## Background
Electrical and pipe fitters hang brackets on shallow strut channel that is already fixed to a wall or ceiling. Only the open front can be reached, and the fitter needs both hands for the bracket. They need a spring nut set for this channel: the complete fastening for one bracket hole.

## Goals
- Fix a bracket anywhere along the run, without drilling and without access to the channel's ends.
- Stay where it is put in an upright channel, hands off, yet slide under a finger.
- Go in with a push of no more than 30 N.
- Tighten from the front with common inch hand tools, without the nut spinning.
- Come out again for reuse.
- Arrive as one assembled set.

## Constraints
- Channel: 41.3 mm wide, 20.6 mm deep, mouth 22.2 mm, lips turned in 7 mm. Walls are 1.5 to 2.7 mm (16 to 12 gauge), which leaves 38.3 to 35.9 mm inside.
- Brackets: 6 to 8 mm thick, mostly 6.35 mm, with round holes of 10.3 to 14.3 mm.
- Nothing may stand more than 14 mm above the bracket.
- Working loads in channel of 1.9 mm wall: 4.45 kN straight out and 2.67 kN along the channel, each with a factor of three against failure.
- Tightening torque: at least 20 N m.
- Environment: indoors, with occasional condensation.
- Volume: 200,000 sets a year.
- The maker is a channel hardware firm with machining, moulding, press and wire-forming shops. It has regular suppliers of castings, forgings, heat treatment, plating and standard fasteners.

## Design

## What the channel leaves free
The depth decides most of this design. Between lip edges and floor there is 20.6 − 7 − 2.7 = 10.9 mm in the heaviest channel, and 11.7 mm at 1.9 mm wall. The nut and its compressed spring must both pass through that space while the nut turns.

The load cases are tightening, pull-out and slip. I rate the set at 26 N m, above the 20 N m asked. With a friction factor of 0.2 to 0.25, preload is 26 / (0.2 × 0.00953) = 13.6 kN at most and about 11 kN at least. Three times the pull-out load is 13.4 kN, so the 13.6 kN preload sizes the metal.

## A screw from the front, not a stud
A stud fixed in the nut, with a second nut outside, would be easy to find by hand. But a stud long enough for an 8 mm bracket stands out by washer 2.5 + nut 8.3 + one pitch 1.6 + 2 mm spare on a 6 mm bracket. That is 14.4 mm, over the limit. A cap screw and washer stand 9.5 + 2.5 = 12 mm high on every bracket. The internal hexagon takes a 5/16 in key, which needs no room beside the head.

A 1/2 in screw does not enter a 10.3 mm hole. A 5/16 in screw at 20 N m carries 12.6 kN on 33.8 mm², or 373 MPa, and the twist of tightening takes it past the 450 MPa or so at which cold-worked stainless yields. A 3/8-16 UNC screw has 50 mm² and sees 272 MPa at 13.6 kN, or about 350 MPa with the twist. The order must call for cold-worked screws, as 18-8 alone doesn't promise the 450 MPa.

Length is settled by the floor and the thread. With a 6.35 mm bracket, a 3/4 in screw engages little more than one full pitch, and a 1 1/4 in screw hits the floor. A 1 in screw clears the floor of the heaviest channel by 17.9 − (25.4 − 2.5 − 6) = 1.0 mm on a 6 mm bracket. On an 8 mm bracket it still engages about 6.5 mm of full thread, or just over four pitches.

## A nut that turns in but not round
The nut drops lengthwise through the mouth and turns a quarter turn to lie across the lips. At 20 mm wide it has 1.1 mm clear on each side of the mouth.

A symmetrical rectangle cannot do the rest. Its diagonals must be under 35.9 mm to turn in, and over 38.3 mm to stop against the walls of the widest channel. So I slant both ends by 6 degrees, which makes one diagonal short and the other long. The short one has corners of R3 and spans 35.3 mm. The long one has R1.5 and spans 39.2 mm. The nut enters clockwise, the same way the screw tightens, and cannot spin past the walls. It is 35 mm long over all.

## Thin nut, hard steel
A 9.5 mm nut would leave 1.4 mm for the spring in the heaviest channel, which is too little for any useful coil here. At 8 mm there is 2.9 mm.

The thin section then needs strength. The weakest section crosses the thread, where bore, spring seat and bevel leave a modulus of about 88 mm³. At 13.6 kN each lip pushes with 6.8 kN, about 9.7 mm outside the thread's load, which gives some 750 MPa. Mild steel would yield. Case-hardening steel 16MnCr5 with a core near 39 HRC should yield at about 900 MPa, and its hard case also gives the teeth their bite. My sum leaves out the part of a pull that adds to the preload, and the thread's notch in that brittle case. Both must be worked out, and nuts loaded to failure, before release.

## Grooves for the lips
Two grooves 25 mm apart take the lip edges. Their floors reach from 22 to 28 mm across, and the lips of the heaviest channel lie between 22.2 and 27.6 mm. The grooves square the nut, and their outer flanks limit how far the lips can spread.

Each groove has seven sharp teeth, 0.5 mm high, that bite into the lips against slip. The clamping face is bevelled 1.2 mm, as deep as the grooves. The bevel leads the nut under the lips, and the grooves run out in it and leave the long sides whole.

## A spring that folds into itself
A spring standing on the floor pushes the nut up against the lips. A straight coil of 1.1 mm wire with three open turns closes to 3.3 mm, more than the 2.9 mm available. I widen each turn by 0.9 mm of radius, so that the turns nest. Each turn after the first then adds √(1.1² − 0.9²) = 0.63 mm, and the stack closes to about 2.4 mm. The widest turn is about 21.6 mm over the wire and still passes the mouth.

The spring is 16.5 mm high above the nut when free. Its rate is about 79,000 × 1.1⁴ / (8 × 3 × 18.2³) = 0.8 N/mm, so it presses with 9 N or more in every gauge. I estimate 15 N at 1.9 mm wall, as turns that close early stiffen it.

A flat first turn, coiled 0.5 mm small, grips a 12 mm collar round the thread. It lies in a ring 1.5 mm deep, so it takes none of the height.

## The washer
The screw head is 14.3 mm across, the same as the largest bracket hole, so a washer must carry it. At 24 mm diameter the washer overlaps that hole by 1.9 mm even when everything is pushed to one side. Shear round the hole is 13,600 / (π × 14.3 × 2.5) = 121 MPa, about the yield of stainless 304 in shear. Bending comes on top, so the washer must be made of harder, cold-rolled 304, its temper chosen once its bending is worked out. A 1.6 mm washer would see 189 MPa.

## Making 200,000 a year
- **Nut:** parted from strip and coined in a closed die, which forms bevel, grooves, teeth and seat together. Milling the same features would take far longer per piece. The die needs shallow forms with sloped flanks; only the collar's short wall stays upright, for the spring's grip. The hole is drilled and tapped, because the metal beside it, 5.2 mm wide after tapping, is narrower than the nut is thick and would bulge under a punch. Hardening, tumbling, zinc plating and baking follow.
- **Spring:** coiled from hard drawn wire, flat turn first, then zinc plated and baked.
- **Washer:** pierced and blanked in one stroke, tumbled and passivated.
- **Screw:** bought to ASME B18.3 in cold-worked 18-8 stainless.

## Putting the set together
The nut lies teeth down in a nest. The spring goes over a tapered pin in the thread, and a 14 mm sleeve, relieved where the wire leaves the seat, passes inside the open turns and pushes the flat turn over the collar. The washer goes on the screw, and the screw runs in from the toothed side. The washer is then captive, and the set is one piece.

## Check against the brief
- **Fits anywhere, all gauges:** met for width; 35.3 mm turns inside 35.9 mm. In depth, nut and closed spring take 8 + 2.4 = 10.4 mm of 10.9 mm, which rests on the estimated closed height and is to be tried in the heaviest channel.
- **No spinning:** met; 39.2 mm against 38.3 mm.
- **Stays put, hands off:** met by calculation. 9 N at a friction of 0.15 holds 1.4 N, and nut and spring weigh 0.35 N. Sliding under a finger is to be tested.
- **Push to insert, 30 N:** estimated under 20 N; to be tested.
- **Front access, inch tools:** met, with a 5/16 in key.
- **Removal and reuse:** the nut presses down and turns back out; bite after repeated use is to be tested.
- **One assembled set:** met as delivered; the screw and washer come off again before the nut goes into the channel.
- **Brackets 6 to 8 mm, holes 10.3 to 14.3 mm:** met for length and fit.
- **Height above bracket, 14 mm:** met, 12 mm.
- **Torque, 20 N m:** screw met by calculation at 26 N m; the nut isn't shown until its notch is worked out. Over the largest holes the washer reaches yield at 26 N m and must be harder, and the channel's lips carry the whole clamping force; both are to be tested.
- **Pull-out, 4.45 kN with factor three:** the screw holds by calculation; the nut's sum is unfinished, and the lips, and the washer over the largest holes, are to be tested.
- **Slip, 2.67 kN with factor three:** 8 kN is needed and I estimate 7 to 9 kN, so this must be tested. The low end misses, and would call for teeth that bite deeper.
- **Condensation:** to be tested, as zinc beside stainless wears away faster when wet.
- **Volume:** the processes suit it.

The design also has three weak spots. Brackets under 5 mm let the screw reach the floor of the heaviest channel, so thin parts must be packed up to 6 mm. The spring has only 0.5 mm left before it is solid there; if coiled samples close higher than that allows, the wire must be thinner. It also holds to the nut by grip alone, so each one is tugged at assembly.

design.py (build123d, millimetres) builds the pieces and their assembly, and ends with product, the parts list, where each made piece names the folder of its shop programs. Its other words: bodies: what moves as one, the first standing still; joins: how the copies of a body hold; joints: a tree, each at 0 in the pose drawn; holds_by: the pair that keeps a setting, or hand, or load; flexible: thin and springy; stops: copies that meet at the end of a range; order: each copy with the way it comes from, and how far; show: about six seconds of the product at work; stands: false if it is held, hung or bolted down; mounted: what a wall, door or bench holds; comes_out: pulls right out; part_of: the larger machine; yearly: how many are made in a year; spec: the ratings, loads, sizes and flows of such a product; tools: tool points with their payload.

FILE: design.py
"""Spring nut set for 13/16 in strut channel: channel nut, spring, washer and cap screw."""

from math import cos, radians, sin, tan

from build123d import *


INCH = 25.4

# Thread: ASME B1.1 3/8-16 UNC
THREAD_D = 3 / 8 * INCH
THREAD_PITCH = INCH / 16

# Strut 41.3 x 20.6, mouth 22.2, lips turned in 7; walls of 16 to 12 gauge leave 38.3 to 35.9 inside
LIP_DEPTH = 7

# Strut nut, 35 x 20 over all. Its ends slant, so that it drops through the mouth and turns clockwise:
# 35.3 over the turning corners passes the walls, and 39.2 over the stop corners meets them.
NUT_W = 20
NUT_T = 8
END_SPAN = 33.2
END_SLANT = 6
TURN_CORNER = 3
STOP_CORNER = 1.5
NUT_EDGE = 0.15
LEAD_IN_D = 11  # 90 degree countersink on the clamping face

# Two coined grooves take the strut's lips and square the nut; sharp teeth on their floors bite into the lips
GROOVE_SPAN = 25
GROOVE_W = 3  # at the floor
GROOVE_DEPTH = 1.2
GROOVE_FLANK = 30
TEETH = 7
TOOTH_PITCH = 2.5
TOOTH_H = 0.5

# The clamping face is bevelled as deep as the grooves, which leads it under the lips as it turns
BEVEL_SIDE = 2.5
BEVEL_END = 1.5

# Spring seat: where the wire runs into the nut's back, an open coined ring leaves a collar round the thread
COLLAR_D = 12
COLLAR_LEAD = 0.3
SEAT_W = 1.2  # at the floor
SEAT_DEPTH = 1.5
SEAT_DRAFT = 15  # of the outer wall

# Spring, right hand: a flat turn that grips the collar, then three widening turns that nest to 2.4.
# In the strut it presses with about 15 N, and takes under 20 N to pass beneath the lips
WIRE_D = 1.1
SEAT_GRIP = 0.5  # the flat turn is drawn as coiled, so much smaller across than the collar
SEAT_R = (COLLAR_D - SEAT_GRIP + WIRE_D) / 2
FIRST_R = 8
WIDENING = 0.9  # of the radius, a turn
HALF_TURN_PITCHES = (8.5, 5.5, 5.5, 2, 2)
SPRING_ANGLE = 40  # of the flat turn's tip, from the nut's long axis
COILS = [  # degrees, mean radius, pitch
    (140, SEAT_R, 0),  # in the seat
    (140, SEAT_R, 0),
    (80, SEAT_R, 7),  # up out of the seat
    (15, 13, 10),  # outward, so that a sleeve can push the flat turn home through the others
    (75, SEAT_R, 6),
    (100, FIRST_R, 7),
    *[(180, FIRST_R + WIDENING * half / 2, pitch) for half, pitch in enumerate(HALF_TURN_PITCHES, 1)],
]

# Washer, of no catalogue size
WASHER_D = 24
WASHER_BORE = 10.7
WASHER_T = 2.5
WASHER_EDGE = 0.25

# Socket head cap screw, ASME B18.3
SCREW_L = 1 * INCH
HEAD_D = 9 / 16 * INCH
HEAD_H = THREAD_D
HEAD_CHAMFER = 0.9
TIP_CHAMFER = 1.1
CHAMFER_BLEND = 0.5
SOCKET_AF = 5 / 16 * INCH
SOCKET_DEPTH = 4.7

# The screw suits strut fittings 6 to 8.5 thick: its tip then clears the strut's floor by 1 or more,
# and it engages four pitches of the nut. A thinner part is packed up to 6
FITTING_RANGE = (6, 8.5)
FITTING_T = INCH / 4

GAP = 3.3  # between washer and nut
NUT_Z = HEAD_H + WASHER_T + GAP


def nut_corners(span=END_SPAN, width=NUT_W):
    """x, y and radius of a turning corner, a stop corner, and their opposites."""
    lean = width / 2 * tan(radians(END_SLANT))
    half = [(span / 2 - lean, width / 2, TURN_CORNER), (-span / 2 - lean, width / 2, STOP_CORNER)]
    return half + [(-x, -y, radius) for x, y, radius in half]


def nut_outline(span=END_SPAN, width=NUT_W):
    corners = nut_corners(span, width)
    with BuildSketch() as outline:
        Polygon(*[(x, y) for x, y, _ in corners], align=None)
        for x, y, radius in corners:
            fillet(outline.vertices().sort_by_distance((x, y, 0))[0], radius)
    return outline.sketch


def coil_points():
    """The middle line of the spring's wire, from the tip of its flat turn."""
    points, start = [Vector(SEAT_R, 0, WIRE_D / 2)], 0
    for arc, radius, pitch in COILS:
        centre = points[-1] - Vector(cos(radians(start)), sin(radians(start))) * radius
        steps = round(arc / 10)
        for turned in (arc * (i + 1) / steps for i in range(steps)):
            a = radians(start + turned)
            points.append(centre + (radius * cos(a), radius * sin(a), pitch * turned / 360))
        start += arc
    return points


def make_coined_nut():
    """The nut before it is drilled and tapped; the clamping face is at z = 0."""
    face, outline = nut_outline(END_SPAN - 2 * BEVEL_END, NUT_W - 2 * BEVEL_SIDE), nut_outline()
    mouth = GROOVE_W + 2 * GROOVE_DEPTH * tan(radians(GROOVE_FLANK))
    with BuildPart() as nut:
        with BuildSketch():
            add(face)
        with BuildSketch(Plane.XY.offset(GROOVE_DEPTH)):
            add(outline)
        loft(ruled=True)
        extrude(nut.faces().sort_by(Axis.Z)[-1], amount=NUT_T - GROOVE_DEPTH)
        fillet(nut.edges().group_by(Axis.Z)[-1], NUT_EDGE)
        with BuildPart(mode=Mode.SUBTRACT):  # lip grooves, with their teeth left standing
            with BuildSketch(Plane.XZ), GridLocations(GROOVE_SPAN, 0, 2, 1):
                Trapezoid(mouth, GROOVE_DEPTH, 90 - GROOVE_FLANK, align=(Align.CENTER, Align.MIN))
            extrude(amount=NUT_W, both=True)
            with BuildSketch(Plane.YZ), Locations((0, GROOVE_DEPTH)), GridLocations(TOOTH_PITCH, 0, TEETH, 1):
                Polygon((-TOOTH_H, 0), (0, -TOOTH_H), (TOOTH_H, 0), align=None)
            extrude(amount=END_SPAN, both=True, mode=Mode.SUBTRACT)
        with BuildSketch(Plane.XZ), Locations((COLLAR_D / 2, NUT_T)):  # spring seat
            Polygon((-COLLAR_LEAD, 0), (0, -COLLAR_LEAD), (0, -SEAT_DEPTH), (SEAT_W, -SEAT_DEPTH),
                    (SEAT_W + SEAT_DEPTH * tan(radians(SEAT_DRAFT)), 0), align=None)
        revolve(axis=Axis.Z, mode=Mode.SUBTRACT)
    return nut.part


def make_channel_nut():
    coined = make_coined_nut()
    with BuildPart() as nut:
        add(coined)
        with Locations(Rot(180, 0, 0)):
            CounterSinkHole(THREAD_D / 2, LEAD_IN_D / 2, counter_sink_angle=90)
    return nut.part


def make_spring():
    """At its free length; the flat turn lies on z = 0."""
    with BuildPart() as spring:
        with BuildLine():
            path = Spline(coil_points())
        with BuildSketch(Plane(path @ 0, z_dir=path % 0)):
            Circle(WIRE_D / 2)
        sweep(path=path)
    return spring.part


def make_washer():
    with BuildPart() as washer:
        with BuildSketch():
            Circle(WASHER_D / 2)
            Circle(WASHER_BORE / 2, mode=Mode.SUBTRACT)
        extrude(amount=WASHER_T)
        fillet(washer.edges().filter_by(GeomType.CIRCLE), WASHER_EDGE)
    return washer.part


def make_cap_screw():
    """The face that bears on the washer is at z = 0, and the shank points to -z."""
    with BuildPart() as screw:
        with BuildSketch():
            Circle(HEAD_D / 2)
        extrude(amount=HEAD_H)
        chamfer(screw.edges().sort_by(Axis.Z)[-1], HEAD_CHAMFER)
        with BuildSketch():
            Circle(THREAD_D / 2)
        extrude(amount=-SCREW_L)
        chamfer(screw.edges().sort_by(Axis.Z)[0], TIP_CHAMFER)
        fillet(screw.faces().filter_by(GeomType.CONE).edges().filter_by(GeomType.CIRCLE), CHAMFER_BLEND)
        with BuildSketch(Plane.XY.offset(HEAD_H)):
            RegularPolygon(SOCKET_AF / 2, 6, major_radius=False)
        extrude(amount=-SOCKET_DEPTH, mode=Mode.SUBTRACT)
    return screw.part


if __name__ == "__main__":
    assembly = Compound(children=[
        Location((0, 0, NUT_Z)) * make_channel_nut(),  # Channel nut-1
        Location((0, 0, NUT_Z + NUT_T - SEAT_DEPTH), (0, 0, SPRING_ANGLE)) * make_spring(),  # Spring-1
        Location((0, 0, HEAD_H)) * make_washer(),  # Washer-1
        Location((0, 0, HEAD_H), (180, 0, 0)) * make_cap_screw(),  # Cap screw-1
    ])

# Degrees of the screw: until the washer meets the nut, until the tip leaves it, and at a bracket's grip
TURN_HOME = GAP / THREAD_PITCH * 360
TURN_OUT = -(SCREW_L - WASHER_T - GAP) / THREAD_PITCH * 360
GRIP = FITTING_T + LIP_DEPTH - (GROOVE_DEPTH - TOOTH_H)  # the bracket, and the lips standing on the teeth
TURN_GRIP = (GAP - GRIP) / THREAD_PITCH * 360

product = {
    "name": "Strut channel spring nut set",
    "yearly": 200000,
    "pieces": {
        "Channel nut": {"folder": "channel_nut", "material": "case-hardening steel 16MnCr5", "finish": "zinc steel",
                        "threads": [{"male": False, "d": THREAD_D, "pitch": THREAD_PITCH, "from": [0, 0, 0], "to": [0, 0, NUT_T]}]},
        "Spring": {"folder": "spring", "material": "spring steel", "finish": "zinc steel", "flexible": True},
        "Washer": {"folder": "washer", "material": "stainless steel 304", "finish": "stainless steel"},
        "Cap screw": {"bought": "socket head cap screw ASME B18.3 3/8-16 UNC x 1 in, 18-8 stainless",
                      "material": "stainless steel 304", "finish": "stainless steel", "grams": 24,
                      "threads": [{"male": True, "d": THREAD_D, "pitch": THREAD_PITCH, "from": [0, 0, 0], "to": [0, 0, -SCREW_L]}]},
    },
    "bodies": {"nut": ["Channel nut-1", "Spring-1"], "screw": ["Cap screw-1"], "washer": ["Washer-1"]},
    "joins": [["Channel nut-1", "Spring-1", "clamp"]],  # the flat turn is sprung open over the collar
    "joints": [
        {"name": "tighten", "type": "screw", "on": "nut", "moves": "screw", "at": [0, 0, NUT_Z], "axis": [0, 0, 1],
         "pitch": THREAD_PITCH, "range": [TURN_OUT, TURN_HOME], "comes_out": True},
        # The washer is loose and captive: nothing holds it, and it falls back on the head
        {"name": "float", "type": "slide", "on": "screw", "moves": "washer", "at": [0, 0, HEAD_H], "axis": [0, 0, 1],
         "range": [0, GAP], "holds_by": "hand"},
    ],
    "stops": [
        # In use the screw tightens at TURN_GRIP, on the bracket and the lips; without them it runs on to the nut
        {"joint": "tighten", "at": TURN_HOME, "between": ["Washer-1", "Channel nut-1"]},
        {"joint": "float", "at": 0, "between": ["Washer-1", "Cap screw-1"]},
        {"joint": "float", "at": GAP, "between": ["Washer-1", "Channel nut-1"]},
    ],
    "order": [
        {"put": ["Channel nut-1"]},
        {"put": ["Spring-1"], "from": [0, 0, 1], "travel": 10},
        {"group": "screw", "steps": [{"put": ["Cap screw-1"]}, {"put": ["Washer-1"], "from": [0, 0, 1], "travel": 30}]},
        {"put": ["@screw"], "from": [0, 0, -1], "travel": 25},
    ],
    "show": [
        {"move": {"tighten": TURN_GRIP}, "seconds": 2},
        {"move": {"tighten": TURN_HOME}, "seconds": 3},
        {"move": {"tighten": 0}, "seconds": 1},
    ],
    "stands": False,
    "mounted": ["Channel nut-1"],  # it bears on the lips with its two grooves, and slides along them until it is clamped
    "part_of": "strut channel support",
    "spec": {
        "mates": [["Channel nut-1", "strut nut"]],
        "swap": {"pull": [0, 0, -1], "grip": "Cap screw-1", "release": "tighten", "live": False, "tools": True},
        "fitting_mm": list(FITTING_RANGE),
        "size": [35, WASHER_D, 40],
        "grams": 67,
        # Rated pull-out, slip along the strut, and torque
        "loads": [{"on": "Cap screw-1", "newtons": 4450, "way": [0, 0, -1]}, {"on": "Channel nut-1", "newtons": 2670, "way": [0, 1, 0]},
                  {"joint": "tighten", "newton_metres": 26}],
    },
}
